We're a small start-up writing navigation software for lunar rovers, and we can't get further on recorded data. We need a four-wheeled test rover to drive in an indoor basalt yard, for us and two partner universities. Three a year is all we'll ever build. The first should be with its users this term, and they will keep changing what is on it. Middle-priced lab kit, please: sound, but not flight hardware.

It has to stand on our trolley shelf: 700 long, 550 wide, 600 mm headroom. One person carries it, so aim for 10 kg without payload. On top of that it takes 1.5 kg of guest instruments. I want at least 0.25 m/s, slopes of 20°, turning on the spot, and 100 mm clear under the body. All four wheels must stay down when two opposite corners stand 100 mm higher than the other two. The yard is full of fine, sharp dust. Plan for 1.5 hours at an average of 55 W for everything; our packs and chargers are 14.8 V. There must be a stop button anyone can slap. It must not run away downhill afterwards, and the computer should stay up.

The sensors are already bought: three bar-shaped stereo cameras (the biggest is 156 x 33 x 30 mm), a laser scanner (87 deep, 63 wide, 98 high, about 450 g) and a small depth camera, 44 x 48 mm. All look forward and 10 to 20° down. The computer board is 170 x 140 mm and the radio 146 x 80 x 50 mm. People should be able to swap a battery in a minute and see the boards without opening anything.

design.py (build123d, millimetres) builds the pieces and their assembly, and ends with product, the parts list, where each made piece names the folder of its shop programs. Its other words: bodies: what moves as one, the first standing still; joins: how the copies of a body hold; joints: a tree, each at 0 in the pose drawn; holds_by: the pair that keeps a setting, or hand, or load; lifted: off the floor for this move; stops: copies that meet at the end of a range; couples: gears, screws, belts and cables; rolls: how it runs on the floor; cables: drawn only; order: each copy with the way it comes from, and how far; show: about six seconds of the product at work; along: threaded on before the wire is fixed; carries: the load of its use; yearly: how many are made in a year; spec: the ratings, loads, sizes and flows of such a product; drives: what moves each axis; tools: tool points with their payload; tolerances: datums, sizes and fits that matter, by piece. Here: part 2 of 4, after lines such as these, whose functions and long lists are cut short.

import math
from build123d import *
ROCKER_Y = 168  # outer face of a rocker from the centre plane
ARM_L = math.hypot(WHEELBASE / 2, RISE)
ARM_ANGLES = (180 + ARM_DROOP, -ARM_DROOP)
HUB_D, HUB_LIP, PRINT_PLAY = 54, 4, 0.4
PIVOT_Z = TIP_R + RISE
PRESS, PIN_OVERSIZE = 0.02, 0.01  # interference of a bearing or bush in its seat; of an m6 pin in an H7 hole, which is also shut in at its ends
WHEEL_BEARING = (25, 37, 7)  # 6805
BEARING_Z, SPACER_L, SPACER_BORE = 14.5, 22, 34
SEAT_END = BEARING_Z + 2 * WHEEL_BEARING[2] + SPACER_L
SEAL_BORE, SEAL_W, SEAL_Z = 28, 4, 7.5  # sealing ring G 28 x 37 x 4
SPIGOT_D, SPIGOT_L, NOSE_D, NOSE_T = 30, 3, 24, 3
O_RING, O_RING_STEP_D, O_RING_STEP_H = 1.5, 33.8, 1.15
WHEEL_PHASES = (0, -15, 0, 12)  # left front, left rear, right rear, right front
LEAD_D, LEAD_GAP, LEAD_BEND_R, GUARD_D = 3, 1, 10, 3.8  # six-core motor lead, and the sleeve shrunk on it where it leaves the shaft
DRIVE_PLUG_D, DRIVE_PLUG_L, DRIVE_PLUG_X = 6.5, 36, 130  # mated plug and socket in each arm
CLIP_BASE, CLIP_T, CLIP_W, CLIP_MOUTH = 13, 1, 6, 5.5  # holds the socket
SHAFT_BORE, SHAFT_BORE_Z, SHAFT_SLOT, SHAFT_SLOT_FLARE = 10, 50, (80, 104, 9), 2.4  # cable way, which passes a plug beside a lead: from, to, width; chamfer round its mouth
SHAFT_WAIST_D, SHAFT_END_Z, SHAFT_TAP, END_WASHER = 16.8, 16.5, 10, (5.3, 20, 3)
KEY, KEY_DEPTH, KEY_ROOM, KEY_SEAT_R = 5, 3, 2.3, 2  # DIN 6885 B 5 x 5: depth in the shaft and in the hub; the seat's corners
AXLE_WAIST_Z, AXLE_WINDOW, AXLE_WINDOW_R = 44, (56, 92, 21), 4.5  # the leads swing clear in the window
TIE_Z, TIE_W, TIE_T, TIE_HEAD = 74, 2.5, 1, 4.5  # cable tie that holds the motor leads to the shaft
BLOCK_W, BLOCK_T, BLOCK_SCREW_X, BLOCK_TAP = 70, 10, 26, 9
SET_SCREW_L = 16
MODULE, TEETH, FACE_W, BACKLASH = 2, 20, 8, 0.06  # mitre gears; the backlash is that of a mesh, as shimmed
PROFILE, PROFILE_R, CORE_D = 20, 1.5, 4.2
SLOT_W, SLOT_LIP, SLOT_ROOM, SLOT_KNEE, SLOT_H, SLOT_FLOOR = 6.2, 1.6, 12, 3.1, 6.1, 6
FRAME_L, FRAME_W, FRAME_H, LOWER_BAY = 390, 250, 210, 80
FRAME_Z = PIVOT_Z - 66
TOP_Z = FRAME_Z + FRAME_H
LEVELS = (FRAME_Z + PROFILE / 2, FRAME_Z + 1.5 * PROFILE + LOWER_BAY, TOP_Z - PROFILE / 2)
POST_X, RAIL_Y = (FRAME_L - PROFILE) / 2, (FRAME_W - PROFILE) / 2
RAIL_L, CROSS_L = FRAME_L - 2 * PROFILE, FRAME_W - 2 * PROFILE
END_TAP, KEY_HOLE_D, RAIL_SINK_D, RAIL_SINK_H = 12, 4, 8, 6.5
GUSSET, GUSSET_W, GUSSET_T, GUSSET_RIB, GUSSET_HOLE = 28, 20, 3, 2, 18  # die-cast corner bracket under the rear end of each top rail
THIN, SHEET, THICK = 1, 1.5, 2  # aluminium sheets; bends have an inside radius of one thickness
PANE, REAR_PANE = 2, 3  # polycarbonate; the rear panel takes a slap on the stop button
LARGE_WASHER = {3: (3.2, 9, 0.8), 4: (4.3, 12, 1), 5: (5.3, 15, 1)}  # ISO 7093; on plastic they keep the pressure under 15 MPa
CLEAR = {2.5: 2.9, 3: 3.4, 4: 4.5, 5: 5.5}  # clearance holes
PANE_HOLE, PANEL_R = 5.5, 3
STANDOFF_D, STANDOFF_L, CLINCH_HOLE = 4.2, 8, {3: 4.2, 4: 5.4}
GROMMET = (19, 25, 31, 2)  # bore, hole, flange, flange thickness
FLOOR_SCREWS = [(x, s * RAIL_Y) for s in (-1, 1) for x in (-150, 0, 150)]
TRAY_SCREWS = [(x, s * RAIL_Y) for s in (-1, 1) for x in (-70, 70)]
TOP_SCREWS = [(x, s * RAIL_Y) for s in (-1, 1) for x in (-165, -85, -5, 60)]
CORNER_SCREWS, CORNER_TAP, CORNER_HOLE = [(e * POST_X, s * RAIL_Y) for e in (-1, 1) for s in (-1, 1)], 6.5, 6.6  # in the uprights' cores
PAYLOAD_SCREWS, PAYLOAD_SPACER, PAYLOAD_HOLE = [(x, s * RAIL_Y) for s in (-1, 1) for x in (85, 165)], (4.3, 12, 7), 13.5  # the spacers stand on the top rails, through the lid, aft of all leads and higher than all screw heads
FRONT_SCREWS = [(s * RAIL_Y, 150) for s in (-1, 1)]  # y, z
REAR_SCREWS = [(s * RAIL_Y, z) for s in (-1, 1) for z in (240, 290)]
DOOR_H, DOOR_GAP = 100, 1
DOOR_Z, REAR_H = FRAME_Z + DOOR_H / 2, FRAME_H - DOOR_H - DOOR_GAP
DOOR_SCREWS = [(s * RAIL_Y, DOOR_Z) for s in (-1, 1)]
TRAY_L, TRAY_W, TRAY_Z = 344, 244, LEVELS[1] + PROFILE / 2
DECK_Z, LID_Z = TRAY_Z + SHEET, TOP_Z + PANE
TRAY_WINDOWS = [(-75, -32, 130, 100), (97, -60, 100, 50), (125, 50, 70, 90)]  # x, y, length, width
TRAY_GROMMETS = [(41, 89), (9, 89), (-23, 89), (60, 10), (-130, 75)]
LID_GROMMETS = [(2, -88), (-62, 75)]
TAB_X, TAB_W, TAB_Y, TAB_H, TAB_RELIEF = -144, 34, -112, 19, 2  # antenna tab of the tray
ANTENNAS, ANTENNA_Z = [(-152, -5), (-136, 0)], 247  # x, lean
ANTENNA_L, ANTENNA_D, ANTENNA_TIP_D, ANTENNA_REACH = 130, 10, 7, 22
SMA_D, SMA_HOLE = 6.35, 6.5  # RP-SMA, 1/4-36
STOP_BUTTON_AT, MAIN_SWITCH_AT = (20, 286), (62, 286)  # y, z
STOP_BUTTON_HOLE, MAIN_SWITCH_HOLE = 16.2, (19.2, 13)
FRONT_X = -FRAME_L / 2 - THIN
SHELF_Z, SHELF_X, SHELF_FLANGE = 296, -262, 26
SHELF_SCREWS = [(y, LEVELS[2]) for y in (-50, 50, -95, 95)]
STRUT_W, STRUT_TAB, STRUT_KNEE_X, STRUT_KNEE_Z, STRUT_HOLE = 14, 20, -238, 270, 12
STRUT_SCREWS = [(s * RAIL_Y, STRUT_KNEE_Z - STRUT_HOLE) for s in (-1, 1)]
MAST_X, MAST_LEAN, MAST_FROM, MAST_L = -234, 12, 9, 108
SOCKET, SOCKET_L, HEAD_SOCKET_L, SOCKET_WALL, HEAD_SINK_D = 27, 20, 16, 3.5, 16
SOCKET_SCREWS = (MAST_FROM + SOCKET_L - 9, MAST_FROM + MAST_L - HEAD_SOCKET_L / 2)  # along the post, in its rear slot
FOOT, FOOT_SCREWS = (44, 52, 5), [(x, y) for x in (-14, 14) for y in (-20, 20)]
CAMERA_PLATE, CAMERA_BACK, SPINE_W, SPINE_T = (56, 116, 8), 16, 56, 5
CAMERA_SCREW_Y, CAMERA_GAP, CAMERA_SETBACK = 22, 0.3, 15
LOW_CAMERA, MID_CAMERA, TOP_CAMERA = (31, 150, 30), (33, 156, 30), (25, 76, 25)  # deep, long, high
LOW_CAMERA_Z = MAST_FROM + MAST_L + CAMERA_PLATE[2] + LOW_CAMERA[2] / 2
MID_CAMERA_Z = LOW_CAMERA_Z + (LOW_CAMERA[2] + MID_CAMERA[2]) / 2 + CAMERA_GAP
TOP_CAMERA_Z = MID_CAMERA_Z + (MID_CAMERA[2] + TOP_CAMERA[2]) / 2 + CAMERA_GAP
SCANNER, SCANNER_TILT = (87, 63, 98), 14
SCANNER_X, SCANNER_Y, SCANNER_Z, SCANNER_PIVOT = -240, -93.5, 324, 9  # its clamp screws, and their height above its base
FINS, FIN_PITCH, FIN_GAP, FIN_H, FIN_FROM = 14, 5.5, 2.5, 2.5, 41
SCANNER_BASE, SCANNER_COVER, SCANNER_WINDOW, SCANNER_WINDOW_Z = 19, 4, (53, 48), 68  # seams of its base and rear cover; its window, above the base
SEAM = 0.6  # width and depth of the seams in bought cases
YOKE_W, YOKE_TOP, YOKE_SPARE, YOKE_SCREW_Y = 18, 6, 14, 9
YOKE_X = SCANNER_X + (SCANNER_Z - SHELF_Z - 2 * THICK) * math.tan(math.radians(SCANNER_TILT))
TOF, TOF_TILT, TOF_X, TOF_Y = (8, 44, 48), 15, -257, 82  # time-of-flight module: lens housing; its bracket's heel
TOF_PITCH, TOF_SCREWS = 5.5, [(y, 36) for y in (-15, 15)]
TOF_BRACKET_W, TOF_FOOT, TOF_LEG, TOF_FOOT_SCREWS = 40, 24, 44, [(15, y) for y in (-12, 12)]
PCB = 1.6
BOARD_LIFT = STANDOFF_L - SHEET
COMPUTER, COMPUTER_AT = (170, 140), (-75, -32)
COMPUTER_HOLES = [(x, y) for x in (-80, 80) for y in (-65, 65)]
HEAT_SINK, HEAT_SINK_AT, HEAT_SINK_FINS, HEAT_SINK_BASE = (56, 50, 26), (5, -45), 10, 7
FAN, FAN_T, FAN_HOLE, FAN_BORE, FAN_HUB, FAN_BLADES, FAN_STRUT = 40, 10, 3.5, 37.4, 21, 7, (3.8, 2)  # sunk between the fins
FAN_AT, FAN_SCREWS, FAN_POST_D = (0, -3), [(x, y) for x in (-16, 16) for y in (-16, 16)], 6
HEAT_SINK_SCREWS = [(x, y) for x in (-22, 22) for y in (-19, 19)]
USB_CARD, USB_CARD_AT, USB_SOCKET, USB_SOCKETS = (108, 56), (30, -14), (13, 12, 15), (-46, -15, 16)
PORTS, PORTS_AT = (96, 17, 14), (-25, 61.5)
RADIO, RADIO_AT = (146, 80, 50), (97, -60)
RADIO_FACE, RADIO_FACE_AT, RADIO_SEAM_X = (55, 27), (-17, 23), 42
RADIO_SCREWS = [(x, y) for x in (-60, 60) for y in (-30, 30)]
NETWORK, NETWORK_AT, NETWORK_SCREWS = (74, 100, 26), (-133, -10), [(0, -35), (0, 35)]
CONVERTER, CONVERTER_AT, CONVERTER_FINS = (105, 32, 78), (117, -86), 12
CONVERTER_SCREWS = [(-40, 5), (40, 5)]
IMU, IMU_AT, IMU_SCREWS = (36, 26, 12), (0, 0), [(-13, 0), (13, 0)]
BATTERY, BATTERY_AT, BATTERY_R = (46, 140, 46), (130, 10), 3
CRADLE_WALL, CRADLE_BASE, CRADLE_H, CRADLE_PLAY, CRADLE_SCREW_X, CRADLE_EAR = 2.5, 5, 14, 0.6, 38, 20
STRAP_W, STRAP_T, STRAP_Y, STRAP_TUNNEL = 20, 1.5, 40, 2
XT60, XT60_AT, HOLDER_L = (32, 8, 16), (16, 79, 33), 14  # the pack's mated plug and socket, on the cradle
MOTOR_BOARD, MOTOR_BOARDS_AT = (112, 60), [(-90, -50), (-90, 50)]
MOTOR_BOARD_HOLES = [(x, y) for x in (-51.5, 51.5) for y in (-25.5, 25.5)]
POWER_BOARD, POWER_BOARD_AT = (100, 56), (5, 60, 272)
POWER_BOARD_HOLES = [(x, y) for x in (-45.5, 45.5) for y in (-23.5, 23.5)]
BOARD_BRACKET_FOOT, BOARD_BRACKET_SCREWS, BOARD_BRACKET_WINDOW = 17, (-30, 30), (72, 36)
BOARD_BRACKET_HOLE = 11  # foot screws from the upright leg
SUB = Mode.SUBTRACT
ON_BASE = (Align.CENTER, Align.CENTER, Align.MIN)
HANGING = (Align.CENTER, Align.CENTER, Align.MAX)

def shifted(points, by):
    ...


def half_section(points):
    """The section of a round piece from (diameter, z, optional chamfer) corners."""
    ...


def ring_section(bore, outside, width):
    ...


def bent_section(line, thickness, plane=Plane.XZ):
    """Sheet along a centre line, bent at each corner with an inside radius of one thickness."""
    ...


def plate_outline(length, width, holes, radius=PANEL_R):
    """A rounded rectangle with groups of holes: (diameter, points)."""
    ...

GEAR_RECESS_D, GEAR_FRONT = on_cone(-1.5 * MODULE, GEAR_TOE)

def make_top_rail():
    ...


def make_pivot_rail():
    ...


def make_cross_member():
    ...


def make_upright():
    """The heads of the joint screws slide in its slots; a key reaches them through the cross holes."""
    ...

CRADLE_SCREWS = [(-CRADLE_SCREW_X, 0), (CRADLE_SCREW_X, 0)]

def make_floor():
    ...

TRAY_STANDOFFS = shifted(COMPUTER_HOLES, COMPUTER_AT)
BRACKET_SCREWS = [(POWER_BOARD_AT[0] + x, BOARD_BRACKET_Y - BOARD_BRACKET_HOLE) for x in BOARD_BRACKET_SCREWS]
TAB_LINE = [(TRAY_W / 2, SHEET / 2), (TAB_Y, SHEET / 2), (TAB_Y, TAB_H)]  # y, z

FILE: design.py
def make_tray():
    """Lies on the middle rails; a tab at the left carries the antenna jacks."""
    root = TAB_Y + 3 * SHEET
    holes = [(CLEAR[4], TRAY_SCREWS), (STANDOFF_D, TRAY_STANDOFFS), (CLEAR[3], shifted(RADIO_SCREWS, RADIO_AT)), (CLINCH_HOLE[3], BRACKET_SCREWS), (GROMMET[1], TRAY_GROMMETS)]
    with BuildPart() as tray:
        with BuildSketch():
            add(plate_outline(TRAY_L, TRAY_W, holes))
            for x, y, length, width in TRAY_WINDOWS:
                with Locations((x, y)):
                    RectangleRounded(length, width, 10, mode=SUB)
            with Locations((TAB_X, root)):
                Rectangle(TAB_W + 2 * TAB_RELIEF, TRAY_W, align=(Align.CENTER, Align.MAX), mode=SUB)
        extrude(amount=SHEET)
        extrude(bent_section([(root, SHEET / 2), *TAB_LINE[1:]], SHEET, Plane.YZ.offset(TAB_X)), amount=TAB_W / 2, both=True)
        with Locations(*[(x, TAB_Y, ANTENNA_Z - TRAY_Z) for x, _ in ANTENNAS]):
            Cylinder(SMA_HOLE / 2, 2 * SHEET, rotation=(90, 0, 0), mode=SUB)
    return tray.part


def make_lid():
    with BuildPart() as lid:
        extrude(plate_outline(FRAME_L, FRAME_W, [(PANE_HOLE, TOP_SCREWS), (CORNER_HOLE, CORNER_SCREWS), (PAYLOAD_HOLE, PAYLOAD_SCREWS), (GROMMET[1], LID_GROMMETS), (CLEAR[3], shifted(NETWORK_SCREWS, NETWORK_AT))]), amount=PANE)
    return lid.part


PANEL_Z, REAR_Z = FRAME_Z + FRAME_H / 2, TOP_Z - REAR_H / 2


def make_front_panel():
    with BuildPart() as panel:
        extrude(plate_outline(FRAME_W, FRAME_H, [(CLEAR[4], shifted(FRONT_SCREWS + STRUT_SCREWS + SHELF_SCREWS, (0, -PANEL_Z)))]), amount=THIN)
    return panel.part


def make_rear_panel():
    """Carries the stop button and the main switch"""
    holes = [(PANE_HOLE, REAR_SCREWS), (STOP_BUTTON_HOLE, [STOP_BUTTON_AT])]
    with BuildPart() as panel:
        with BuildSketch():
            add(plate_outline(FRAME_W, REAR_H, [(d, shifted(points, (0, -REAR_Z))) for d, points in holes]))
            with Locations(*shifted([MAIN_SWITCH_AT], (0, -REAR_Z))):
                Rectangle(*MAIN_SWITCH_HOLE, mode=SUB)
        extrude(amount=REAR_PANE)
    return panel.part


def make_battery_door():
    """Comes off with two thumb screws and carries no wires; the pack is lifted out over the cross member"""
    with BuildPart() as door:
        extrude(plate_outline(FRAME_W, DOOR_H, [(PANE_HOLE, shifted(DOOR_SCREWS, (0, -DOOR_Z)))]), amount=REAR_PANE)
    return door.part


# ================================================================ shelf, mast and brackets
SHELF_LINE = [(SHELF_X - FRONT_X, -THICK / 2), (-THICK / 2, -THICK / 2), (-THICK / 2, SHELF_FLANGE)]  # from the front panel and the shelf's top
STRUT_BOLTS = [(STRUT_KNEE_X - STRUT_HOLE, s * RAIL_Y) for s in (-1, 1)]
YOKE_BOLTS = [(YOKE_X, SCANNER_Y + s * YOKE_SCREW_Y) for s in (-1, 1)]
FOOT_BOLTS = shifted(FOOT_SCREWS, (MAST_X, 0))
TOF_BOLTS = shifted(TOF_FOOT_SCREWS, (TOF_X, TOF_Y))
SHELF_NUTS = YOKE_BOLTS + TOF_BOLTS + FOOT_BOLTS


def make_sensor_shelf():
    with BuildPart() as shelf:
        extrude(bent_section(SHELF_LINE, THICK), amount=FRAME_W / 2, both=True)
        fillet(shelf.edges().filter_by(Axis.Z).group_by(Axis.X)[0], PANEL_R)
        for d, points in ((CLEAR[4], STRUT_BOLTS), (CLINCH_HOLE[4], SHELF_NUTS)):
            with Locations(*shifted(points, (-FRONT_X, 0))):
                Hole(d / 2)
        with Locations(*[(0, y, z - SHELF_Z) for y, z in SHELF_SCREWS]):
            Cylinder(CLEAR[4] / 2, 3 * THICK, rotation=(0, 90, 0), mode=SUB)
    return shelf.part


STRUT_LINE = [(STRUT_KNEE_X - STRUT_TAB - FRONT_X, -1.5 * THICK), (STRUT_KNEE_X - FRONT_X, -1.5 * THICK), (-THICK / 2, STRUT_KNEE_Z - SHELF_Z), (-THICK / 2, STRUT_KNEE_Z - STRUT_TAB - SHELF_Z)]


def make_shelf_strut():
    with BuildPart() as strut:
        extrude(bent_section(STRUT_LINE, THICK), amount=STRUT_W / 2, both=True)
        with Locations((STRUT_BOLTS[0][0] - FRONT_X, 0)):
            Hole(CLEAR[4] / 2)
        with Locations((0, 0, STRUT_SCREWS[0][1] - SHELF_Z)):
            Cylinder(CLEAR[4] / 2, 3 * THICK, rotation=(0, 90, 0), mode=SUB)
    return strut.part


YOKE_Y, YOKE_H = (SCANNER[1] + THICK) / 2, SCANNER_Z - SHELF_Z + 2 * YOKE_TOP
YOKE_LINE = [(-YOKE_Y, YOKE_H), (-YOKE_Y, THICK / 2), (YOKE_Y, THICK / 2), (YOKE_Y, YOKE_H)]  # y, z


def make_scanner_yoke():
    """Its two cheeks lean with the scanner, which their screws clamp."""
    lean, screw = math.radians(SCANNER_TILT), Vector(SCANNER_X - YOKE_X, SCANNER_Z - SHELF_Z)
    up, back = Vector(-math.sin(lean), math.cos(lean)), Vector(math.cos(lean), math.sin(lean)) * (YOKE_W / 2 * math.cos(lean))
    with BuildPart() as yoke:
        extrude(bent_section(YOKE_LINE, THICK, Plane.YZ), amount=2 * YOKE_W, both=True)
        with BuildSketch(Plane.XZ) as cheek:
            Polygon((-YOKE_W / 2, 0), (YOKE_W / 2, 0), (YOKE_W / 2, 2 * THICK), screw + up * YOKE_TOP + back, screw + up * YOKE_TOP - back, (-YOKE_W / 2, 2 * THICK), align=None)
            fillet(cheek.vertices().sort_by(Axis.Y)[-2:], 1.5)
            with Locations(screw, screw - up * YOKE_SPARE):
                Circle(CLEAR[4] / 2, mode=SUB)
        extrude(amount=SCANNER[1], both=True, mode=Mode.INTERSECT)
        with Locations((0, -YOKE_SCREW_Y), (0, YOKE_SCREW_Y)):
            Hole(CLEAR[4] / 2)
    return yoke.part


TOF_LINE = [(-TOF_LEG * math.sin(math.radians(TOF_TILT)), SHEET / 2 + TOF_LEG * math.cos(math.radians(TOF_TILT))), (0, SHEET / 2), (TOF_FOOT, SHEET / 2)]
TOF_LEG_PLACE = Pos(0, 0, SHEET / 2) * Rot(0, -TOF_TILT, 0)


def make_module_bracket():
    with BuildPart() as bracket:
        extrude(bent_section(TOF_LINE, SHEET), amount=TOF_BRACKET_W / 2, both=True)
        with Locations(*TOF_FOOT_SCREWS):
            Hole(CLEAR[4] / 2)
        with Locations(*[TOF_LEG_PLACE * Pos(0, y, z) for y, z in TOF_SCREWS]):
            Cylinder(CLEAR[3] / 2, 2 * SHEET, rotation=(0, 90, 0), mode=SUB)
    return bracket.part


def socket_section():
    """The post's room in a socket: all its play lies at the front and the sides, and the post bears on the rear wall."""
    with BuildSketch() as section, Locations((-PRINT_PLAY / 2, 0)):
        Rectangle(PROFILE + PRINT_PLAY, PROFILE + PRINT_PLAY)
    return section.sketch


def make_mast_foot():
    """Holds the post at its lean; one screw draws it down into the socket, and one against the rear wall."""
    lean = Rot(0, -MAST_LEAN, 0)
    with BuildPart() as foot:
        with BuildSketch(Plane(lean).offset(MAST_FROM + SOCKET_L)):
            RectangleRounded(SOCKET, SOCKET, 3)
        extrude(amount=-2 * SOCKET_L)
        split(bisect_by=Plane.XY)
        extrude(plate_outline(*FOOT[:2], [(CLEAR[4] + PRINT_PLAY, FOOT_SCREWS)], 5), amount=FOOT[2])
        with BuildSketch(Plane(lean).offset(MAST_FROM)):
            add(socket_section())
        extrude(amount=MAST_L, mode=SUB)
        with Locations(lean * Pos(0, 0, MAST_FROM)):
            Hole((CLEAR[5] + PRINT_PLAY) / 2)
            with Locations((0, 0, -SOCKET_WALL)):
                Cylinder(HEAD_SINK_D / 2, SOCKET_L, align=HANGING, mode=SUB)
        with Locations(lean * Pos(0, 0, SOCKET_SCREWS[0])):
            Cylinder((CLEAR[4] + PRINT_PLAY) / 2, SOCKET, rotation=(0, 90, 0), align=ON_BASE, mode=SUB)
    return foot.part


CAMERA_BACKS = [(CAMERA_BACK, LOW_CAMERA_Z), (CAMERA_BACK, MID_CAMERA_Z), (CAMERA_BACK - CAMERA_SETBACK, TOP_CAMERA_Z)]


def make_camera_bracket():
    """Socket, plate and a stepped spine that all three cameras are screwed to; drawn along the post."""
    top, back, front = MAST_FROM + MAST_L, CAMERA_BACK, CAMERA_BACK - CAMERA_SETBACK
    step, end = TOP_CAMERA_Z - TOP_CAMERA[2] / 2 + CAMERA_GAP, TOP_CAMERA_Z + 7
    with BuildPart() as bracket:
        with BuildSketch(Plane.XY.offset(top)):
            RectangleRounded(*CAMERA_PLATE[:2], 8)
        extrude(amount=CAMERA_PLATE[2])
        with BuildSketch(Plane.XY.offset(top)):
            RectangleRounded(SOCKET, SOCKET, 3)
            add(socket_section(), mode=SUB)
        extrude(amount=-HEAD_SOCKET_L)
        with Locations((0, 0, SOCKET_SCREWS[1])):
            Cylinder((CLEAR[4] + PRINT_PLAY) / 2, SOCKET, rotation=(0, 90, 0), align=ON_BASE, mode=SUB)
        with BuildSketch(Plane.XZ):
            Polygon((back, top), (back + SPINE_T, top), (back + SPINE_T, step + SPINE_T), (front + SPINE_T, step + SPINE_T), (front + SPINE_T, end), (front, end), (front, step), (back, step), align=None)
        extrude(amount=SPINE_W / 2, both=True)
        with Locations((0, 0, top + CAMERA_PLATE[2])):
            Cylinder((CLEAR[5] + PRINT_PLAY) / 2, CAMERA_PLATE[2], align=HANGING, mode=SUB)
            Cylinder(HEAD_SINK_D / 2, CAMERA_PLATE[2] - SOCKET_WALL, align=HANGING, mode=SUB)
        with Locations(*[(x + SPINE_T / 2, s * CAMERA_SCREW_Y, z) for x, z in CAMERA_BACKS for s in (-1, 1)]):
            Cylinder((CLEAR[3] + PRINT_PLAY) / 2, SPINE_T, rotation=(0, 90, 0), mode=SUB)
    return bracket.part


def make_battery_cradle():
    """Locates the pack on the floor. Two straps pass under its base, and a post at one end holds the pack's socket"""
    inside = (BATTERY[0] + 2 * CRADLE_PLAY, BATTERY[1] + 2 * CRADLE_PLAY)
    outside = [size + 2 * CRADLE_WALL for size in inside]
    with BuildPart() as cradle:
        with BuildSketch():
            RectangleRounded(*outside, 5)
        extrude(amount=CRADLE_H)
        extrude(plate_outline(2 * CRADLE_SCREW_X + LARGE_WASHER[4][1], CRADLE_EAR, [(CLEAR[4] + PRINT_PLAY, CRADLE_SCREWS)]), amount=CRADLE_WALL)
        with Locations((XT60_AT[0] - XT60[0] / 2, XT60_AT[1])):
            Box(HOLDER_L, XT60[1] + 2 * CRADLE_WALL, XT60_AT[2] + XT60[2] / 2 + CRADLE_WALL, align=(Align.MIN, Align.CENTER, Align.MIN))
        with Locations((0, XT60_AT[1], XT60_AT[2] + PRINT_PLAY / 2)):
            Box(BATTERY[0], XT60[1] + PRINT_PLAY, XT60[2] + PRINT_PLAY, mode=SUB)
        with BuildSketch(Plane.XY.offset(CRADLE_BASE)):
            RectangleRounded(*inside, BATTERY_R)
        extrude(amount=CRADLE_H, mode=SUB)
        with BuildSketch():
            RectangleRounded(BATTERY[0] - 14, 2 * STRAP_Y - STRAP_W - 10, 5)
        extrude(amount=CRADLE_BASE, mode=SUB)
        with GridLocations(0, 2 * STRAP_Y, 1, 2):
            Box(outside[0], STRAP_W + 2, STRAP_TUNNEL, align=ON_BASE, mode=SUB)
            with GridLocations(BATTERY[0] + CRADLE_EAR, 0, 2, 1):
                Box(CRADLE_EAR, STRAP_W + 2, CRADLE_H, align=ON_BASE, mode=SUB)
    return cradle.part


BOARD_BRACKET_Z = POWER_BOARD_AT[2] - DECK_Z
BOARD_BRACKET_LINE = [(0, BOARD_BRACKET_Z + POWER_BOARD[1] / 2 + 2), (0, SHEET / 2), (-BOARD_BRACKET_FOOT, SHEET / 2)]  # y, z


def make_board_bracket():
    """Holds the power board upright"""
    with BuildPart() as bracket:
        extrude(bent_section(BOARD_BRACKET_LINE, SHEET, Plane.YZ), amount=POWER_BOARD[0] / 2 + 2, both=True)
        with BuildSketch(Plane.XZ), Locations((0, BOARD_BRACKET_Z)):
            RectangleRounded(*BOARD_BRACKET_WINDOW, 6)
            with Locations(*POWER_BOARD_HOLES):
                Circle(STANDOFF_D / 2)
        extrude(amount=SHEET, both=True, mode=SUB)
        with Locations(*[(x, -BOARD_BRACKET_HOLE) for x in BOARD_BRACKET_SCREWS]):
            Hole(CLEAR[3] / 2)
    return bracket.part


BOARD_HOLE, BOARD_R = 3.2, 2


def make_motor_board():
    """Two H-bridges with their braking relays, a controller module and the encoder inputs of one side"""
    with BuildPart() as board:
        extrude(plate_outline(*MOTOR_BOARD, [(BOARD_HOLE, MOTOR_BOARD_HOLES)], BOARD_R), amount=PCB)
    return board.part


def make_power_board():
    """Fuses, stop relay, soft start and distribution."""
    with BuildPart() as board:
        extrude(plate_outline(*POWER_BOARD, [(BOARD_HOLE, POWER_BOARD_HOLES)], BOARD_R), amount=PCB)
    return board.part


# ================================================================ bought sensors and electronics
UNIT_TAP = 6  # depth of the tapped holes in bought units


def make_camera(size, corner, edge, lenses):
    """A bar camera that looks along -x; the origin is the middle of its back."""
    deep, long, high = size
    with BuildPart() as camera:
        with BuildSketch(Plane.YZ):
            RectangleRounded(long, high, corner)
        extrude(amount=-deep)
        fillet(camera.faces().sort_by(Axis.X)[-1].edges(), edge)
        with BuildSketch(Plane.YZ.offset(-deep)):
            RectangleRounded(long - 2, high - 2, corner - 1)
        extrude(amount=1.5, mode=SUB)
        with Locations((0, -CAMERA_SCREW_Y), (0, CAMERA_SCREW_Y)):
            Cylinder(3 / 2, 2 * UNIT_TAP, rotation=(0, 90, 0), mode=SUB)
    return camera.part


def make_camera_front(size, corner, edge, lenses):
    """The dark front glass with its lens openings: (y, diameter)."""
    deep, long, high = size
    with BuildPart() as front:
        with BuildSketch(Plane.YZ.offset(-deep)):
            RectangleRounded(long - 2, high - 2, corner - 1)
        extrude(amount=1.5)
        for y, d in lenses:
            with Locations((-deep, y)):
                Cylinder(d / 2, 1.6, rotation=(0, 90, 0), mode=SUB)
    return front.part


CAMERAS = [(LOW_CAMERA, 3, 1, [(-60, 15), (0, 8), (60, 15)]), (MID_CAMERA, 14, 4, [(-58, 17), (-26, 3), (58, 17)]), (TOP_CAMERA, 12, 4, [(-25, 8), (-10, 6), (10, 8), (25, 8)])]
SCANNER_PLUG = (SCANNER[0] / 2, 12, 45)


def scanner_window_outline(depth):
    with BuildSketch(Plane.YZ.offset(depth - SCANNER[0] / 2)) as outline, Locations((0, SCANNER_WINDOW_Z - SCANNER_PIVOT)):
        RectangleRounded(*SCANNER_WINDOW, 3)
    return outline.sketch


def make_scanner():
    """Micro-mirror laser scanner in a finned case; the origin lies between its two clamp screws."""
    deep, wide, high = SCANNER
    with BuildPart() as scanner:
        with Locations((0, 0, -SCANNER_PIVOT)):
            Box(deep, wide, high, align=ON_BASE)
        chamfer(scanner.edges().filter_by(Axis.Y).group_by(Axis.Z)[-1], 2)
        for side in (-1, 1):
            with Locations((-1, side * wide / 2, FIN_FROM - SCANNER_PIVOT)), GridLocations(FIN_PITCH, 0, FINS, 1):
                Box(FIN_GAP, 2 * FIN_H, high, align=ON_BASE, mode=SUB)
            with Locations((-2, side * wide / 2, 18)):  # recess for the rating plate, crossed by five grooves
                Box(76, 1, 14, mode=SUB)
                with Locations(*[(x, 0) for x in (-35, 2, 7, 18, 30)]):
                    Box(FIN_GAP, 2 * FIN_H, 14, mode=SUB)
            with Locations((0, side * wide / 2)):
                Cylinder(4 / 2, 2 * UNIT_TAP + 2, rotation=(90, 0, 0), mode=SUB)
                with GridLocations(46, 0, 2, 1):
                    Cylinder(3 / 2, UNIT_TAP, rotation=(90, 0, 0), mode=SUB)
        extrude(scanner_window_outline(0), amount=2, mode=SUB)
        seams = [(Plane.XY.offset(SCANNER_BASE - SCANNER_PIVOT), deep, wide), (Plane.YZ.shift_origin((0, 0, high / 2 - SCANNER_PIVOT)).offset(deep / 2 - SCANNER_COVER), wide, high)]
        for plane, length, width in seams:
            with BuildSketch(plane):
                Rectangle(length, width)
                Rectangle(length - 2 * SEAM, width - 2 * SEAM, mode=SUB)
            extrude(amount=SEAM, mode=SUB)
        with Locations(SCANNER_PLUG):  # M12 socket
            Cylinder(6, 16, rotation=(0, 90, 0))
    return scanner.part


def make_scanner_window():
    with BuildPart() as window:
        extrude(scanner_window_outline(0.5), amount=1.5)
    return window.part


TOF_Z, TOF_POST = 3, 2.5  # the module's lower edge on its bracket; its rear posts
TOF_BACK = -SHEET / 2 - TOF_POST
TOF_PLUG = (TOF_BACK, 0, TOF_Z + TOF[2] - 3)


def make_tof_boards():
    """Two boards on posts, with a flat plug at the upper edge."""
    with BuildPart() as boards:
        with Locations(*[(TOF_BACK - PCB / 2 - k * TOF_PITCH, 0, TOF_Z) for k in range(2)]):
            Box(PCB, TOF[1], TOF[2], align=ON_BASE)
        with Locations(*[(-SHEET / 2, y, z) for y, z in TOF_SCREWS]):
            Cylinder(2.75, TOF_POST + TOF_PITCH, rotation=(0, 90, 0), align=HANGING)
            Cylinder(3 / 2, UNIT_TAP, rotation=(0, 90, 0), align=HANGING, mode=SUB)
        with Locations((TOF_BACK - TOF_PITCH / 2 - PCB / 2, 0, TOF_Z + 8)):
            Box(TOF_PITCH, TOF[1] - 8, 6)
        with Locations(TOF_PLUG):
            Box(4.5, 14, 5)
    return boards.part


def make_tof_head():
    """Lens and illuminator housing."""
    with BuildPart() as head:
        with Locations((TOF_BACK - PCB - TOF_PITCH, 0, TOF_Z)):
            Box(*TOF, align=(Align.MAX, Align.CENTER, Align.MIN))
        front = head.faces().sort_by(Axis.X)[0]
        with BuildSketch(front):
            Circle(8)
            Circle(5.5, mode=SUB)
        extrude(amount=4)
        with BuildSketch(front), GridLocations(30, 30, 2, 2):
            Rectangle(6, 6)
        extrude(amount=-1, mode=SUB)
    return head.part


def make_computer_board():
    with BuildPart() as board:
        extrude(plate_outline(*COMPUTER, [(BOARD_HOLE, COMPUTER_HOLES + shifted(HEAT_SINK_SCREWS, HEAT_SINK_AT))], BOARD_R), amount=PCB)
    return board.part


FAN_Z = HEAT_SINK[2] - FAN_T

def make_computer_heat_sink():
    """The processor module's sink; its fins run across the rover, and the fan lies in a well between them."""
    pitch = HEAT_SINK[0] / HEAT_SINK_FINS
    with BuildPart() as sink:
        Box(*HEAT_SINK, align=ON_BASE)
        with Locations((0, 0, HEAT_SINK_BASE)), GridLocations(pitch, 0, HEAT_SINK_FINS - 1, 1):
            Box(pitch - 2, HEAT_SINK[1], HEAT_SINK[2], align=ON_BASE, mode=SUB)
        with Locations((*FAN_AT, FAN_Z)):
            Box(FAN + 1.2, FAN + 1.2, FAN_T, align=ON_BASE, mode=SUB)
            with Locations(*FAN_SCREWS):
                Cylinder(FAN_POST_D / 2, FAN_Z, align=HANGING)
                Cylinder(3 / 2, UNIT_TAP + 2, align=HANGING, mode=SUB)
        with Locations(*HEAT_SINK_SCREWS):
            Cylinder(3 / 2, UNIT_TAP, align=ON_BASE, mode=SUB)
    return sink.part


def make_fan_frame():
    """It blows toward -z"""
    with BuildPart() as frame:
        extrude(plate_outline(FAN, FAN, [(FAN_HOLE, FAN_SCREWS), (FAN_BORE, [(0, 0)])]), amount=FAN_T)
        with BuildSketch():
            Circle(FAN_HUB / 2)
            with PolarLocations(0, 3, -90):
                Rectangle(FAN_BORE / 2 + 0.5, FAN_STRUT[0], align=(Align.MIN, Align.CENTER))
        extrude(amount=FAN_STRUT[1])
    return frame.part


def make_fan_rotor():
    low, high, tip = FAN_STRUT[1] + 0.4, FAN_T - 0.5, FAN_BORE / 2 - 0.6
    with BuildPart() as rotor:
        with Locations((0, 0, (low + high) / 2)):
            with PolarLocations((FAN_HUB / 2 + tip) / 2, FAN_BLADES):
                Box(tip - FAN_HUB / 2 + 2, high - low + 1, 0.8, rotation=(40, 0, 0))
            Cylinder(FAN_HUB / 2, high - low)
            Cylinder(tip, high - low, mode=Mode.INTERSECT)
    return rotor.part


PORT_X = (-39, -21, -3, 15, 36)  # sockets in the port block: three USB, then two network
SIDE_PORT, SIDE_PORT_AT = (16, 18, 12), (-38, -61)
SUPPLY_SOCKET = Pos(COMPUTER[0] / 2 - SIDE_PORT[1] / 2, 42) * Rot(0, 0, 90)


def make_computer_ports():
    with BuildPart() as ports:
        Box(*PORTS, align=ON_BASE)
        with Locations(*[(x, PORTS[1] / 2, PORTS[2] / 2) for x in PORT_X]):
            Box(13, 4, 8, mode=SUB)
    return ports.part


def make_computer_socket():
    """A single shrouded socket that opens toward -y."""
    with BuildPart() as socket:
        Box(*SIDE_PORT, align=ON_BASE)
        with Locations((0, -SIDE_PORT[1] / 2, SIDE_PORT[2] / 2)):
            Box(12, 4, 6, mode=SUB)
    return socket.part


USB_SOCKET_Z = 41


def make_usb_card():
    with BuildPart() as card:
        with Locations((0, 0, USB_CARD[1])):
            Box(USB_CARD[0], PCB, USB_CARD[1] / 2, align=HANGING)
        with Locations((-USB_CARD[0] / 4, 0)):
            Box(USB_CARD[0] / 2, PCB, USB_CARD[1], align=ON_BASE)
            Box(60, 8, 10, align=ON_BASE)  # its slot on the carrier
        with Locations((40, -PCB / 2, USB_SOCKET_Z)):
            Box(12, 3, 12)
    return card.part


def make_usb_socket():
    with BuildPart() as socket:
        Box(*USB_SOCKET, align=(Align.CENTER, Align.MAX, Align.CENTER))
        with Locations((0, -USB_SOCKET[1])):
            Box(6, 3, 12, mode=SUB)
    return socket.part


RADIO_PORTS = [(x, RADIO[1] / 2, 36) for x in (-55, -5)]  # network and supply


def make_radio():
    with BuildPart() as radio:
        Box(*RADIO, align=ON_BASE)
        fillet(radio.edges().filter_by(Axis.Y), 7)
        fillet(radio.faces().sort_by(Axis.Y)[0].edges(), 2)
        with Locations((RADIO_FACE_AT[0], -RADIO[1] / 2, RADIO_FACE_AT[1])):
            Box(RADIO_FACE[0], 4, RADIO_FACE[1], mode=SUB)
            with Locations((0, 0, RADIO_FACE[1] / 2 + 5)):  # vent slot
                Box(RADIO_FACE[0], 4, 3, mode=SUB)
        with BuildSketch(Plane.YZ.offset(RADIO_SEAM_X)), Locations((0, RADIO[2] / 2)):  # seam of the end cover
            Rectangle(*RADIO[1:])
            RectangleRounded(RADIO[1] - 2 * SEAM, RADIO[2] - 2 * SEAM, 2, mode=SUB)
        extrude(amount=SEAM, mode=SUB)
        with Locations(*RADIO_SCREWS):
            Cylinder(3 / 2, UNIT_TAP, align=ON_BASE, mode=SUB)
        with Locations(*RADIO_PORTS):
            Box(12, 4, 9, mode=SUB)
    return radio.part


def make_radio_display():
    with BuildPart() as display:
        Box(RADIO_FACE[0], 1.5, RADIO_FACE[1], align=(Align.CENTER, Align.MAX, Align.CENTER))
    return display.part


NETWORK_PORT_Y = (-30, -10, 10, 30)


def make_network_switch():
    with BuildPart() as switch:
        Box(*NETWORK, align=ON_BASE)
        fillet(switch.edges().filter_by(Axis.X), 2)
        with Locations(*[(NETWORK[0] / 2, y, NETWORK[2] / 2) for y in NETWORK_PORT_Y]):
            Box(4, 13, 10, mode=SUB)
        with Locations(*NETWORK_SCREWS):
            Cylinder(3 / 2, UNIT_TAP, align=ON_BASE, mode=SUB)
    return switch.part


TERMINALS, TERMINAL_X = (62, 12, 8), (-24, -8, 8, 24)  # converter: pairs of terminals for its input and three outputs


def make_converter():
    with BuildPart() as converter:
        Box(*CONVERTER, align=ON_BASE)
        with Locations((0, -CONVERTER[1] / 2, 0)), GridLocations(8, 0, CONVERTER_FINS, 1):
            Box(5, 16, CONVERTER[2] - 6, align=ON_BASE, mode=SUB)
        with Locations((0, 0, CONVERTER[2])):
            Box(*TERMINALS, align=ON_BASE)
        with Locations(*CONVERTER_SCREWS):
            Cylinder(3 / 2, UNIT_TAP, align=ON_BASE, mode=SUB)
    return converter.part


def make_inertial_unit():
    """Lies on the floor under the pivot line"""
    with BuildPart() as unit:
        Box(*IMU, align=ON_BASE)
        fillet(unit.edges().filter_by(Axis.Z), 3)
        with Locations(*IMU_SCREWS):
            Cylinder(3 / 2, UNIT_TAP, align=ON_BASE, mode=SUB)
    return unit.part


def make_battery():
    with BuildPart() as battery:
        Box(*BATTERY, align=ON_BASE)
        fillet(battery.edges(), BATTERY_R)
    return battery.part


def make_battery_strap():
    """Hook-and-loop strap round the pack and the cradle's base"""
    with BuildPart() as strap:
        with BuildSketch(Plane.XZ) as loop:
            with Locations((0, STRAP_TUNNEL)):
                Rectangle(BATTERY[0], CRADLE_BASE + BATTERY[2] - STRAP_TUNNEL, align=(Align.CENTER, Align.MIN))
            fillet(loop.vertices().group_by(Axis.Y)[-1], BATTERY_R)
            inside = loop.face()
            offset(amount=STRAP_T)
            add(inside, mode=SUB)
        extrude(amount=STRAP_W / 2, both=True)
    return strap.part


def make_battery_plug():
    """XT60 plug and socket, mated; the plug is the half toward +x"""
    with BuildPart() as plug:
        Box(*XT60)
        chamfer(plug.edges().filter_by(Axis.X).group_by(Axis.Z)[-1], 2.5)
    return plug.part


SMA_L, SMA_NUT_T, SMA_GRIP = 10, 2, 5  # thread beyond the jack's flange, nut, thread in the antenna


def make_antenna_jack():
    """RP-SMA bulkhead jack; z = 0 bears on the inside of the tab."""
    with BuildPart() as jack:
        with BuildSketch():
            RegularPolygon(4, 6, major_radius=False)
        extrude(amount=-2)
        Cylinder(SMA_D / 2, SMA_L, align=ON_BASE)
        Cylinder(2, 6, align=HANGING)
    return jack.part


def make_antenna():
    """Screws onto its jack along z; the rod stands along y from the knuckle."""
    with BuildPart() as antenna:
        revolve(half_section([(SMA_D, SMA_L - SMA_GRIP), (ANTENNA_D, SMA_L - SMA_GRIP, 0.5), (ANTENNA_D, ANTENNA_REACH + ANTENNA_D / 2, 1.5), (0, ANTENNA_REACH + ANTENNA_D / 2), (0, SMA_L), (SMA_D, SMA_L)]))
        with Locations((0, 0, ANTENNA_REACH)):
            Cone(ANTENNA_D / 2 - 0.4, ANTENNA_TIP_D / 2, ANTENNA_L, rotation=(-90, 0, 0), align=ON_BASE)
        fillet(antenna.edges().filter_by(GeomType.CIRCLE).sort_by(Axis.Y)[-1], 2)
    return antenna.part


def make_stop_button():
    """16 mm stop button with an opening contact"""
    with BuildPart() as button:
        revolve(half_section([(0, -9.5), (16, -9.5), (16, 0), (20, 0), (20, 5, 1), (13.4, 5), (13.4, 0), (0, 0)]))
        with Locations((0, 0, -9.5)):
            Box(11, 11, 18.5, align=HANGING)
        with Locations((0, 0, -28)), GridLocations(0, 7, 1, 2):
            Box(2.8, 0.5, 6, align=HANGING)
    return button.part


def make_stop_button_head():
    with BuildPart() as head:
        revolve(half_section([(0, 4.2), (13.1, 4.2), (13.1, 13), (30, 13, 1.5), (30, 27), (0, 27)]))
        fillet(head.edges().group_by(Axis.Z)[-1], 7)
    return head.part


def make_main_switch():
    """Snap-in rocker switch 21 x 15"""
    end = MAIN_SWITCH_HOLE[0] / 2 - 0.2
    with BuildPart() as housing:
        Box(21, 15, 2, align=ON_BASE)
        Box(MAIN_SWITCH_HOLE[0] - 0.3, MAIN_SWITCH_HOLE[1] - 0.3, 12.5, align=HANGING)
        with BuildSketch(Plane.XZ):
            Polygon((end, -REAR_PANE), (end, -8), (end + 0.7, -REAR_PANE), align=None)
            mirror(about=Plane.YZ)
        extrude(amount=3, both=True)
        with Locations((0, 0, -4)):
            Box(17, 11.3, 7, align=ON_BASE, mode=SUB)
        with Locations((0, 0, 1)):
            Cylinder(0.65, 12.2, rotation=(90, 0, 0), mode=SUB)
        with Locations((0, 0, -12.5), (7, 0, -12.5)):
            Box(0.8, 4.8, 7.5, align=HANGING)
    return housing.part


def make_main_switch_rocker():
    with BuildPart() as rocker:
        with BuildSketch(Plane.XZ):
            Polygon((-7.8, -1), (7.8, 1.6), (7.2, 5), (0, 2.4), (-7.8, 2.4), align=None)
        extrude(amount=5.5, both=True)
        with Locations((0, 0, 1)):
            Cylinder(0.6, 12.1, rotation=(90, 0, 0))
    return rocker.part


def make_drive_plug():
    """A mated pair of slim overmoulded connectors; the plug half passes the rocker shaft's bore on its finished lead"""
    end, d = DRIVE_PLUG_L / 2, DRIVE_PLUG_D
    with BuildPart() as plug:
        revolve(half_section([(0, -end), (d, -end, 1), (d, -0.3), (d - 0.6, 0), (d, 0.3), (d, end, 1), (0, end)]))
    return plug.part


CLIP_Z = CLIP_T + DRIVE_PLUG_D / 2


def make_plug_clip():
    """Self-adhesive clip; the socket snaps in from above"""
    with BuildPart() as clip:
        with BuildSketch(Plane.YZ), Locations((0, CLIP_Z)):
            Circle(CLIP_Z - 0.1)
            Circle(DRIVE_PLUG_D / 2, mode=SUB)
            Rectangle(CLIP_MOUTH, CLIP_Z, align=(Align.CENTER, Align.MIN), mode=SUB)
        extrude(amount=CLIP_W / 2, both=True)
        Box(CLIP_BASE, CLIP_BASE, CLIP_T - 0.2, align=ON_BASE)
    return clip.part


LEAD_X = (LEAD_D + LEAD_GAP) / 2
TIE_DROP = math.sqrt(((SHAFT_WAIST_D + GUARD_D) / 2) ** 2 - LEAD_X ** 2)
# A lead's corners, y and z on the axle: below the window, on each side of the tie, and in the shaft's bore
LEAD_WAY = [(-38, AXLE_WINDOW[0] - 1), (-TIE_DROP, TIE_Z - 10), (-TIE_DROP, TIE_Z + 10), (0, SHAFT_SLOT[1] - 2)]
GUARD_OUT, GUARD_IN = 10, 12  # the sleeve's length beyond the corners under the shaft and in its bore


def make_lead_sleeve():
    """Heat-shrink sleeve on a motor lead, from inside the shaft to beyond the axle tube's window"""
    below, *corners = [Vector(0, y, z) for y, z in LEAD_WAY]
    with BuildPart() as sleeve:
        with BuildLine() as way:
            FilletPolyline(corners[-1] + (0, 0, GUARD_IN), *corners[::-1], corners[0] + (below - corners[0]).normalized() * GUARD_OUT, radius=LEAD_BEND_R)
        with BuildSketch(Plane.XY.offset(corners[-1].Z + GUARD_IN)):
            Circle(GUARD_D / 2)
            Circle(LEAD_D / 2, mode=SUB)
        sweep(path=way.wire())
    return sleeve.part


def make_cable_tie():
    """Drawn tight round the rocker shaft and the two sleeved leads beneath it, so that they swing with the slot and nothing rubs"""
    shaft, toe = SHAFT_WAIST_D / 2, (LEAD_X + GUARD_D / 2, -TIE_DROP - GUARD_D / 2)
    touch = math.atan2(toe[1], toe[0]) + math.acos(shaft / math.hypot(*toe))
    side = (shaft * math.cos(touch), shaft * math.sin(touch))
    with BuildPart() as tie:
        with BuildSketch():
            with BuildLine():
                ThreePointArc(side, (0, shaft), (-side[0], side[1]))
                Polyline(side, toe, (-toe[0], toe[1]), (-side[0], side[1]))
            inside = make_face()
            offset(amount=TIE_T)
            with Locations((0, toe[1])):
                Rectangle(TIE_HEAD, TIE_HEAD, align=(Align.CENTER, Align.MAX))
            add(inside, mode=SUB)
        extrude(amount=TIE_W / 2, both=True)
    return tie.part


# ================================================================ standard parts
BUTTON = {2.5: (4.7, 1.4, 1.5), 3: (5.7, 1.65, 2), 4: (7.6, 2.2, 2.5), 5: (9.5, 2.75, 3)}  # ISO 7380: head, height, key
CAP = {3: (5.5, 3, 2.5), 4: (7, 4, 3)}  # ISO 4762


def make_screw(standard, d, length):
    if standard == "ISO7380":
        head, top, key = BUTTON[d]
        shape = [(d, 0), (head, 0), (head, 0.15 * top), (0.9 * head, 0.4 * top), (0.68 * head, 0.78 * top), (0.4 * head, top), (0, top)]
    elif standard == "ISO4762":
        head, top, key = CAP[d]
        shape = [(d, 0), (head, 0), (head, top, 0.08 * d), (0, top)]
    elif standard == "ISO10642":
        top, key = 0, 2 * d / 3
        shape = [(d, -0.62 * d), (2.24 * d, 0), (0, 0)]
    else:
        top, key = 0, d / 2
        shape = [(d, 0), (0, 0)]
    with BuildPart() as screw:
        revolve(half_section([(0, -length), (d, -length, 0.12 * d), *shape]))
        with BuildSketch(Plane.XY.offset(top)):
            RegularPolygon(key / 2, 6, major_radius=False)
        extrude(amount=-0.4 * d, mode=SUB)
    return screw.part


def make_nut(d, across, height):
    with BuildPart() as nut:
        with BuildSketch():
            RegularPolygon(across / 2, 6, major_radius=False)
            Circle(d / 2, mode=SUB)
        extrude(amount=height)
    return nut.part


def make_lock_nut():
    """ISO 10511 M4."""
    with BuildPart() as nut:
        add(make_nut(4, 7, 3.2))
        revolve(half_section([(4, 3.2), (6.6, 3.2), (6.6, 5, 0.5), (4, 5)]))
    return nut.part


def make_hammer_nut():
    """M4 for slot 6; z = 0 bears under the lips and the slot runs along x."""
    with BuildPart() as nut:
        Box(5.8, 10, 3.1, align=HANGING)
        chamfer(nut.edges().filter_by(Axis.X).group_by(Axis.Z)[0], 1)
        Box(5.8, 5.8, 1.3, align=ON_BASE)
        Hole(4 / 2)
    return nut.part


SPRING_NUT, SPRING_NUT_END, SPRING_NUT_RIB, SPRING_NUT_BALL = (11.5, 8.3, 3.3), 4, (5.8, 0.8), 3


def make_spring_nut():
    """M4 for slot 6. Its sprung ball presses on the slot's floor, so it stays where it is put; z = 0 bears under the lips and the slot runs along x."""
    start = (Align.MIN, Align.CENTER)
    with BuildPart() as nut:
        with Locations((-SPRING_NUT_END, 0)):
            Box(*SPRING_NUT, align=(*start, Align.MAX))
            chamfer(nut.edges().filter_by(Axis.X).group_by(Axis.Z)[0], 1.3)
            Box(SPRING_NUT[0], *SPRING_NUT_RIB, align=(*start, Align.MIN))
        with Locations((SPRING_NUT[0] - SPRING_NUT_END - 2.5, 0, SPRING_NUT_BALL / 2 + SLOT_LIP - SLOT_H)):
            Sphere(SPRING_NUT_BALL / 2)
        Hole(4 / 2)
    return nut.part


def make_corner_bracket():
    """Its legs lie along x and z, with a rib at one side."""
    with BuildPart() as bracket:
        with BuildSketch(Plane.XZ):
            Polygon((0, 0), (GUSSET, 0), (GUSSET, GUSSET_T), (GUSSET_T, GUSSET), (0, GUSSET), align=None)
        extrude(amount=GUSSET_W / 2, both=True)
        with Locations((GUSSET_T, GUSSET_RIB - GUSSET_W / 2, GUSSET_T)):
            Box(GUSSET, GUSSET_W, GUSSET, align=Align.MIN, mode=SUB)
        with Locations((GUSSET_HOLE, 0, 0), Pos(0, 0, GUSSET_HOLE) * Rot(0, 90, 0)):
            Cylinder(CLEAR[4] / 2, GUSSET_T, align=ON_BASE, mode=SUB)
    return bracket.part


THUMB_SCREW_L = 8


def make_thumb_screw():
    """DIN 464 M4."""
    with BuildPart() as screw:
        revolve(half_section([(0, -THUMB_SCREW_L), (4, -THUMB_SCREW_L, 0.4), (4, 0), (8, 0), (8, 6), (16, 6, 0.4), (16, 9.5, 0.4), (0, 9.5)]))
        with Locations((0, 0, 9.5)), PolarLocations(8, 46):
            Box(0.6, 0.6, 7, rotation=(0, 0, 45), mode=SUB)
    return screw.part


def make_key(length):
    """DIN 6885 B; its underside lies on z = 0, and it runs along x."""
    with BuildPart() as key:
        Box(length, KEY, KEY, align=ON_BASE)
        chamfer(key.edges(), 0.3)
    return key.part


def make_clinch_nut(d):
    body, height = {3: (6.3, 1.5), 4: (7.9, 2)}[d]
    with BuildPart() as nut:
        revolve(half_section([(d, -0.9), (CLINCH_HOLE[d], -0.9), (CLINCH_HOLE[d], 0), (body, 0), (body, height), (d, height)]))
    return nut.part


def make_ring(bore, outside, width):
    """Shims, standoffs and plain rings."""
    with BuildPart() as ring:
        revolve(ring_section(bore, outside, width))
    return ring.part


def make_snap_ring(bore, outside, width):
    with BuildPart() as ring:
        revolve(ring_section(bore, outside, width), revolution_arc=340)
    return ring.part


def make_pin(d, length):
    with BuildPart() as pin:
        revolve(half_section([(0, 0), (d + PIN_OVERSIZE, 0, d / 12), (d + PIN_OVERSIZE, length, d / 12), (0, length)]))
    return pin.part


def make_inner_ring(bore, outside, width):
    with BuildPart() as ring:
        land = bore + 0.32 * (outside - bore)
        revolve(half_section([(bore, 0, 0.3), (land, 0), (land, width), (bore, width, 0.3)]))
    return ring.part


def make_outer_ring(bore, outside, width):
    """Drawn as one with the balls and both seals"""
    seal, land = bore + 0.35 * (outside - bore), bore + 0.7 * (outside - bore)
    with BuildPart() as ring:
        revolve(half_section([(seal, 0.3), (land, 0.3), (land, 0), (outside, 0, 0.3), (outside, width, 0.3), (land, width), (land, width - 0.3), (seal, width - 0.3)]))
    return ring.part


def make_hub_seal():
    outside = WHEEL_BEARING[1] + 0.2  # its rubber jacket is sold oversize
    with BuildPart() as seal:
        revolve(half_section([(SEAL_BORE, 0), (SEAL_BORE + 2, 0), (SEAL_BORE + 3, SEAL_W - 1.2), (outside - 2.4, SEAL_W - 1.2), (outside - 2.4, 0), (outside, 0), (outside, SEAL_W, 0.4), (SEAL_BORE + 1.6, SEAL_W), (SEAL_BORE, 1)]))
    return seal.part


def make_o_ring():
    with BuildPart() as ring:
        Torus((SPIGOT_D + O_RING) / 2, O_RING / 2)
    return ring.part


def make_grommet(panel):
    """z = 0 is the top of the panel; the tapered lower lip is pushed through the hole."""
    bore, hole, flange, lip = GROMMET
    barb = hole + 1.5 * lip
    with BuildPart() as grommet:
        revolve(half_section([(bore, lip, 0.6), (flange, lip, 0.8), (flange, 0), (hole, 0), (hole, -panel), (barb, -panel), (hole - 1, -panel - lip), (bore, -panel - lip, 0.6)]))
    return grommet.part


# ================================================================ places
def facing(at, z_dir, x_dir=None):
    return Plane(at, x_dir=x_dir, z_dir=z_dir).location


def on_level(points, z):
    return [Pos(x, y, z) for x, y in points]


FLIP = Rot(180, 0, 0)
CENTRE = Pos(0, 0, PIVOT_Z)
AXLES = [CENTRE * facing((0, 0, 0), (0, s, 0), (-s, 0, 0)) for s in (-1, 1)]  # left, right
ROCKERS = [axle * Pos(0, 0, ROCKER_Y) for axle in AXLES]
ARMS = [rocker * Rot(0, 0, angle) for rocker in ROCKERS for angle in ARM_ANGLES]
DRIVES = [arm * Pos(ARM_L, 0) for arm in ARMS]
WHEEL_NAMES = ("left front wheel", "left rear wheel", "right rear wheel", "right front wheel")
HUBS = [drive * Rot(0, 0, phase - angle) for drive, phase, angle in zip(DRIVES, WHEEL_PHASES, ARM_ANGLES * 2)]
IDLERS = [CENTRE * facing((0, 0, 0), (s, 0, 0), (0, 1, 0)) * Rot(0, 0, 180 / TEETH) for s in (-1, 1)]
BEARING_LEVELS = (BEARING_Z, SEAT_END - WHEEL_BEARING[2])
PIVOT_RAILS = [facing((0, s * RAIL_Y, z), (1, 0, 0), (0, way, 0)) for s in (-1, 1) for z, way in zip(LEVELS, (-1, 1))]
TOP_RAILS = [facing((0, s * RAIL_Y, LEVELS[2]), (1, 0, 0), (0, 1, 0)) for s in (-1, 1)]
CROSS_MEMBERS = [facing((e * POST_X, 0, z), (0, 1, 0), (1, 0, 0)) for z in LEVELS[::2] for e in (-1, 1)]
MAST = Pos(MAST_X, 0, SHELF_Z) * Rot(0, -MAST_LEAN, 0)
SCANNER_PLACE = Pos(SCANNER_X, SCANNER_Y, SCANNER_Z) * Rot(0, -SCANNER_TILT, 0)
TOF_PLACE = Pos(TOF_X, TOF_Y, SHELF_Z) * TOF_LEG_PLACE
CAMERA_PLACES = [MAST * Pos(x, 0, z) for x, z in CAMERA_BACKS]
CARRIER = Pos(*COMPUTER_AT, DECK_Z + BOARD_LIFT + PCB)
CARD = CARRIER * Pos(*USB_CARD_AT)
POWER = facing(POWER_BOARD_AT, (0, 1, 0), (-1, 0, 0))
MOTOR_BOARDS = on_level(MOTOR_BOARDS_AT, FRAME_Z + BOARD_LIFT)
CRADLE = Pos(*BATTERY_AT, FRAME_Z)
PACK, PACK_PLUG = CRADLE * Pos(0, 0, CRADLE_BASE), CRADLE * Pos(*XT60_AT)
FAN_PLACE = CARRIER * Pos(*HEAT_SINK_AT) * Pos(*FAN_AT, FAN_Z)
JACKS = [facing((x, TAB_Y + SHEET / 2, ANTENNA_Z), (0, -1, 0), (1, 0, 0)) for x, _ in ANTENNAS]
BACKWARD = Rot(0, 90, 0)
STOP_PLACE, SWITCH_PLACE = [facing((FRAME_L / 2 + REAR_PANE, y, z), (1, 0, 0), (0, 1, 0)) for y, z in (STOP_BUTTON_AT, MAIN_SWITCH_AT)]

# Where a screw enters a slot of the frame: z out of the profile's face, x along the slot
FLOOR_SLOTS = [p * FLIP for p in on_level(FLOOR_SCREWS, FRAME_Z)]
TRAY_SLOTS = on_level(TRAY_SCREWS, TRAY_Z)
TOP_SLOTS, PAYLOAD_SLOTS = on_level(TOP_SCREWS, TOP_Z), on_level(PAYLOAD_SCREWS, TOP_Z)
FRONT_SLOTS, STRUT_SLOTS = [[facing((-FRAME_L / 2, y, z), (-1, 0, 0), (0, 0, 1)) for y, z in points] for points in (FRONT_SCREWS, STRUT_SCREWS)]
SHELF_SLOTS = [facing((-FRAME_L / 2, y, z), (-1, 0, 0), (0, 1, 0)) for y, z in SHELF_SCREWS]
REAR_SLOTS, DOOR_SLOTS = [[facing((FRAME_L / 2, y, z), (1, 0, 0), (0, 0, 1)) for y, z in points] for points in (REAR_SCREWS, DOOR_SCREWS)]
MAST_SLOTS = [MAST * facing((PROFILE / 2, 0, z), (1, 0, 0), (0, 0, way)) for z, way in zip(SOCKET_SCREWS, (1, -1))]
GUSSET_X, GUSSET_Z = RAIL_L / 2, TOP_Z - PROFILE
GUSSETS = [facing((GUSSET_X, s * RAIL_Y, GUSSET_Z), *legs) for s, legs in ((-1, ((-1, 0, 0), (0, 0, -1))), (1, ((0, 0, -1), (-1, 0, 0))))]  # the rib lies inboard
GUSSET_SLOTS = [slot for s in (-1, 1) for slot in (facing((GUSSET_X - GUSSET_HOLE, s * RAIL_Y, GUSSET_Z), (0, 0, -1), (1, 0, 0)), facing((GUSSET_X, s * RAIL_Y, GUSSET_Z - GUSSET_HOLE), (-1, 0, 0), (0, 0, 1)))]

# Where a screw bears on plastic through a large washer: z out of the plastic's face
SOCKET_SEATS = [slot * Pos(0, 0, (SOCKET - PROFILE) / 2) for slot in MAST_SLOTS]
MAST_SEATS = [MAST * Pos(0, 0, MAST_FROM - SOCKET_WALL) * FLIP, MAST * Pos(0, 0, MAST_FROM + MAST_L + SOCKET_WALL)]
CAMERA_SEATS = [place * Pos(SPINE_T, s * CAMERA_SCREW_Y) * BACKWARD for place in CAMERA_PLACES for s in (-1, 1)]
FOOT_SEATS, CORNER_SEATS = on_level(FOOT_BOLTS, SHELF_Z + FOOT[2]), on_level(CORNER_SCREWS, LID_Z)
CRADLE_SEATS = [CRADLE * p for p in on_level(CRADLE_SCREWS, CRADLE_WALL)]
GEAR_SEATS = [axle * Pos(0, 0, GEAR_FRONT) * FLIP for axle in AXLES]

# Screws: standard, thread, length. Liquid thread lock cracks polycarbonate and ABS, so screws beside them have a nylon patch.
SCREWS = {
    "Joint screw, thread lock": ("ISO7380", 5, 12), "Mast screw, thread lock": ("ISO7380", 5, 12), "Block screw, thread lock": ("ISO4762", 4, 20), "Set screw, thread lock": ("ISO4026", 5, SET_SCREW_L),
    "Floor screw, thread lock": ("ISO7380", 4, 6), "Tray screw, thread lock": ("ISO7380", 4, 6), "Lid screw, nylon patch": ("ISO7380", 4, 8), "Front screw, thread lock": ("ISO7380", 4, 6), "Rear screw, nylon patch": ("ISO7380", 4, 8),
    "Shelf screw, thread lock": ("ISO7380", 4, 8), "Strut screw, thread lock": ("ISO7380", 4, 8), "Strut bolt": ("ISO7380", 4, 10), "Bracket screw, thread lock": ("ISO7380", 4, 6), "Foot screw, thread lock": ("ISO7380", 4, 12),
    "Scanner screw, thread lock": ("ISO7380", 4, 8), "Cradle screw, thread lock": ("ISO7380", 4, 8), "Camera screw, nylon patch": ("ISO4762", 3, 10), "Module screw, thread lock": ("ISO7380", 3, 6),
    "Board screw, nylon patch": ("ISO7380", 3, 6), "Heat sink screw": ("ISO7380", 3, 6), "Unit screw, nylon patch": ("ISO7380", 3, 6), "Case screw, thread lock": ("ISO7380", 3, 6), "Axle screw, thread lock": ("ISO4762", 3, 10),
    "Rocker screw, thread lock": ("ISO4762", 3, 12), "Ring screw, thread lock": ("ISO10642", 3, 10), "Arm screw, thread lock": ("ISO7380", 2.5, 6),
    "Drive screw, thread lock": ("ISO7380", 4, 25), "Motor screw, thread lock": ("ISO7380", 2.5, 6), "Disc screw, thread lock": ("ISO10642", 3, 12), "Clamp screw, thread lock": ("ISO4762", 3, 12),
    "Gear screw, thread lock": ("ISO7380", 5, 12), "Socket screw, thread lock": ("ISO7380", 4, 10), "Corner screw, nylon patch": ("ISO7380", 5, 8), "Payload screw, nylon patch": ("ISO7380", 4, 12), "Fan screw, nylon patch": ("ISO7380", 3, 16),
    "Gusset screw, thread lock": ("ISO7380", 4, 8),
}


def copies(places, piece, local=None):
    """One copy at each place, or at each of the local places there."""
    return [place * spot * piece for place in places for spot in local or [Pos()]]


def at_z(*levels):
    return [Pos(0, 0, z) for z in levels]


def screws(name, places, local=None):
    return copies(places, make_screw(*SCREWS[name]), local)


def screws_on_washers(name, seats):
    return screws(name, seats, at_z(LARGE_WASHER[SCREWS[name][1]][2]))


def bar_ends(length):
    return [Pos(0, 0, length / 2 + SLOT_LIP), FLIP * Pos(0, 0, length / 2 + SLOT_LIP)]


if __name__ == "__main__":
    hammer_nut, standoff = make_hammer_nut(), make_ring(3, STANDOFF_D, STANDOFF_L)
    under_lip = at_z(-SLOT_LIP)
    assembly = Compound(children=[
        *copies([Pos(e * POST_X, s * RAIL_Y, FRAME_Z) for e in (-1, 1) for s in (-1, 1)], make_upright()),  # Upright
        *copies(PIVOT_RAILS, make_pivot_rail()),  # Pivot rail
        *copies(TOP_RAILS, make_top_rail()),  # Top rail
        *copies(CROSS_MEMBERS, make_cross_member()),  # Cross member
        *screws("Joint screw, thread lock", PIVOT_RAILS + TOP_RAILS, bar_ends(RAIL_L)),  # Joint screw, thread lock
        *screws("Joint screw, thread lock", CROSS_MEMBERS, bar_ends(CROSS_L)),  # Joint screw, thread lock
        *screws("Block screw, thread lock", PIVOT_RAILS, [facing((0, PROFILE / 2 - RAIL_SINK_H, s * BLOCK_SCREW_X), (0, 1, 0)) for s in (-1, 1)]),  # Block screw, thread lock
        *copies(FLOOR_SLOTS + TRAY_SLOTS + TOP_SLOTS + SHELF_SLOTS, hammer_nut, under_lip),  # Hammer nut
        *copies(FRONT_SLOTS + STRUT_SLOTS + REAR_SLOTS + DOOR_SLOTS + PAYLOAD_SLOTS + MAST_SLOTS + GUSSET_SLOTS, make_spring_nut(), under_lip),  # Spring nut
        *copies(GUSSETS, make_corner_bracket()),  # Corner bracket
        *screws("Gusset screw, thread lock", GUSSET_SLOTS, at_z(GUSSET_T)),  # Gusset screw, thread lock
        Pos(0, 0, FRAME_Z - SHEET) * make_floor(),  # Floor-1
        Pos(0, 0, TRAY_Z) * make_tray(),  # Tray-1
        Pos(0, 0, TOP_Z) * make_lid(),  # Lid-1
        facing((FRONT_X, 0, PANEL_Z), (1, 0, 0), (0, 1, 0)) * make_front_panel(),  # Front panel-1
        facing((FRAME_L / 2, 0, REAR_Z), (1, 0, 0), (0, 1, 0)) * make_rear_panel(),  # Rear panel-1
        facing((FRAME_L / 2, 0, DOOR_Z), (1, 0, 0), (0, 1, 0)) * make_battery_door(),  # Battery door-1
        *copies(DOOR_SLOTS, make_thumb_screw(), at_z(REAR_PANE)),  # Door thumb screw
        *screws("Floor screw, thread lock", FLOOR_SLOTS, at_z(SHEET)),  # Floor screw, thread lock
        *screws("Tray screw, thread lock", TRAY_SLOTS, at_z(SHEET)),  # Tray screw, thread lock
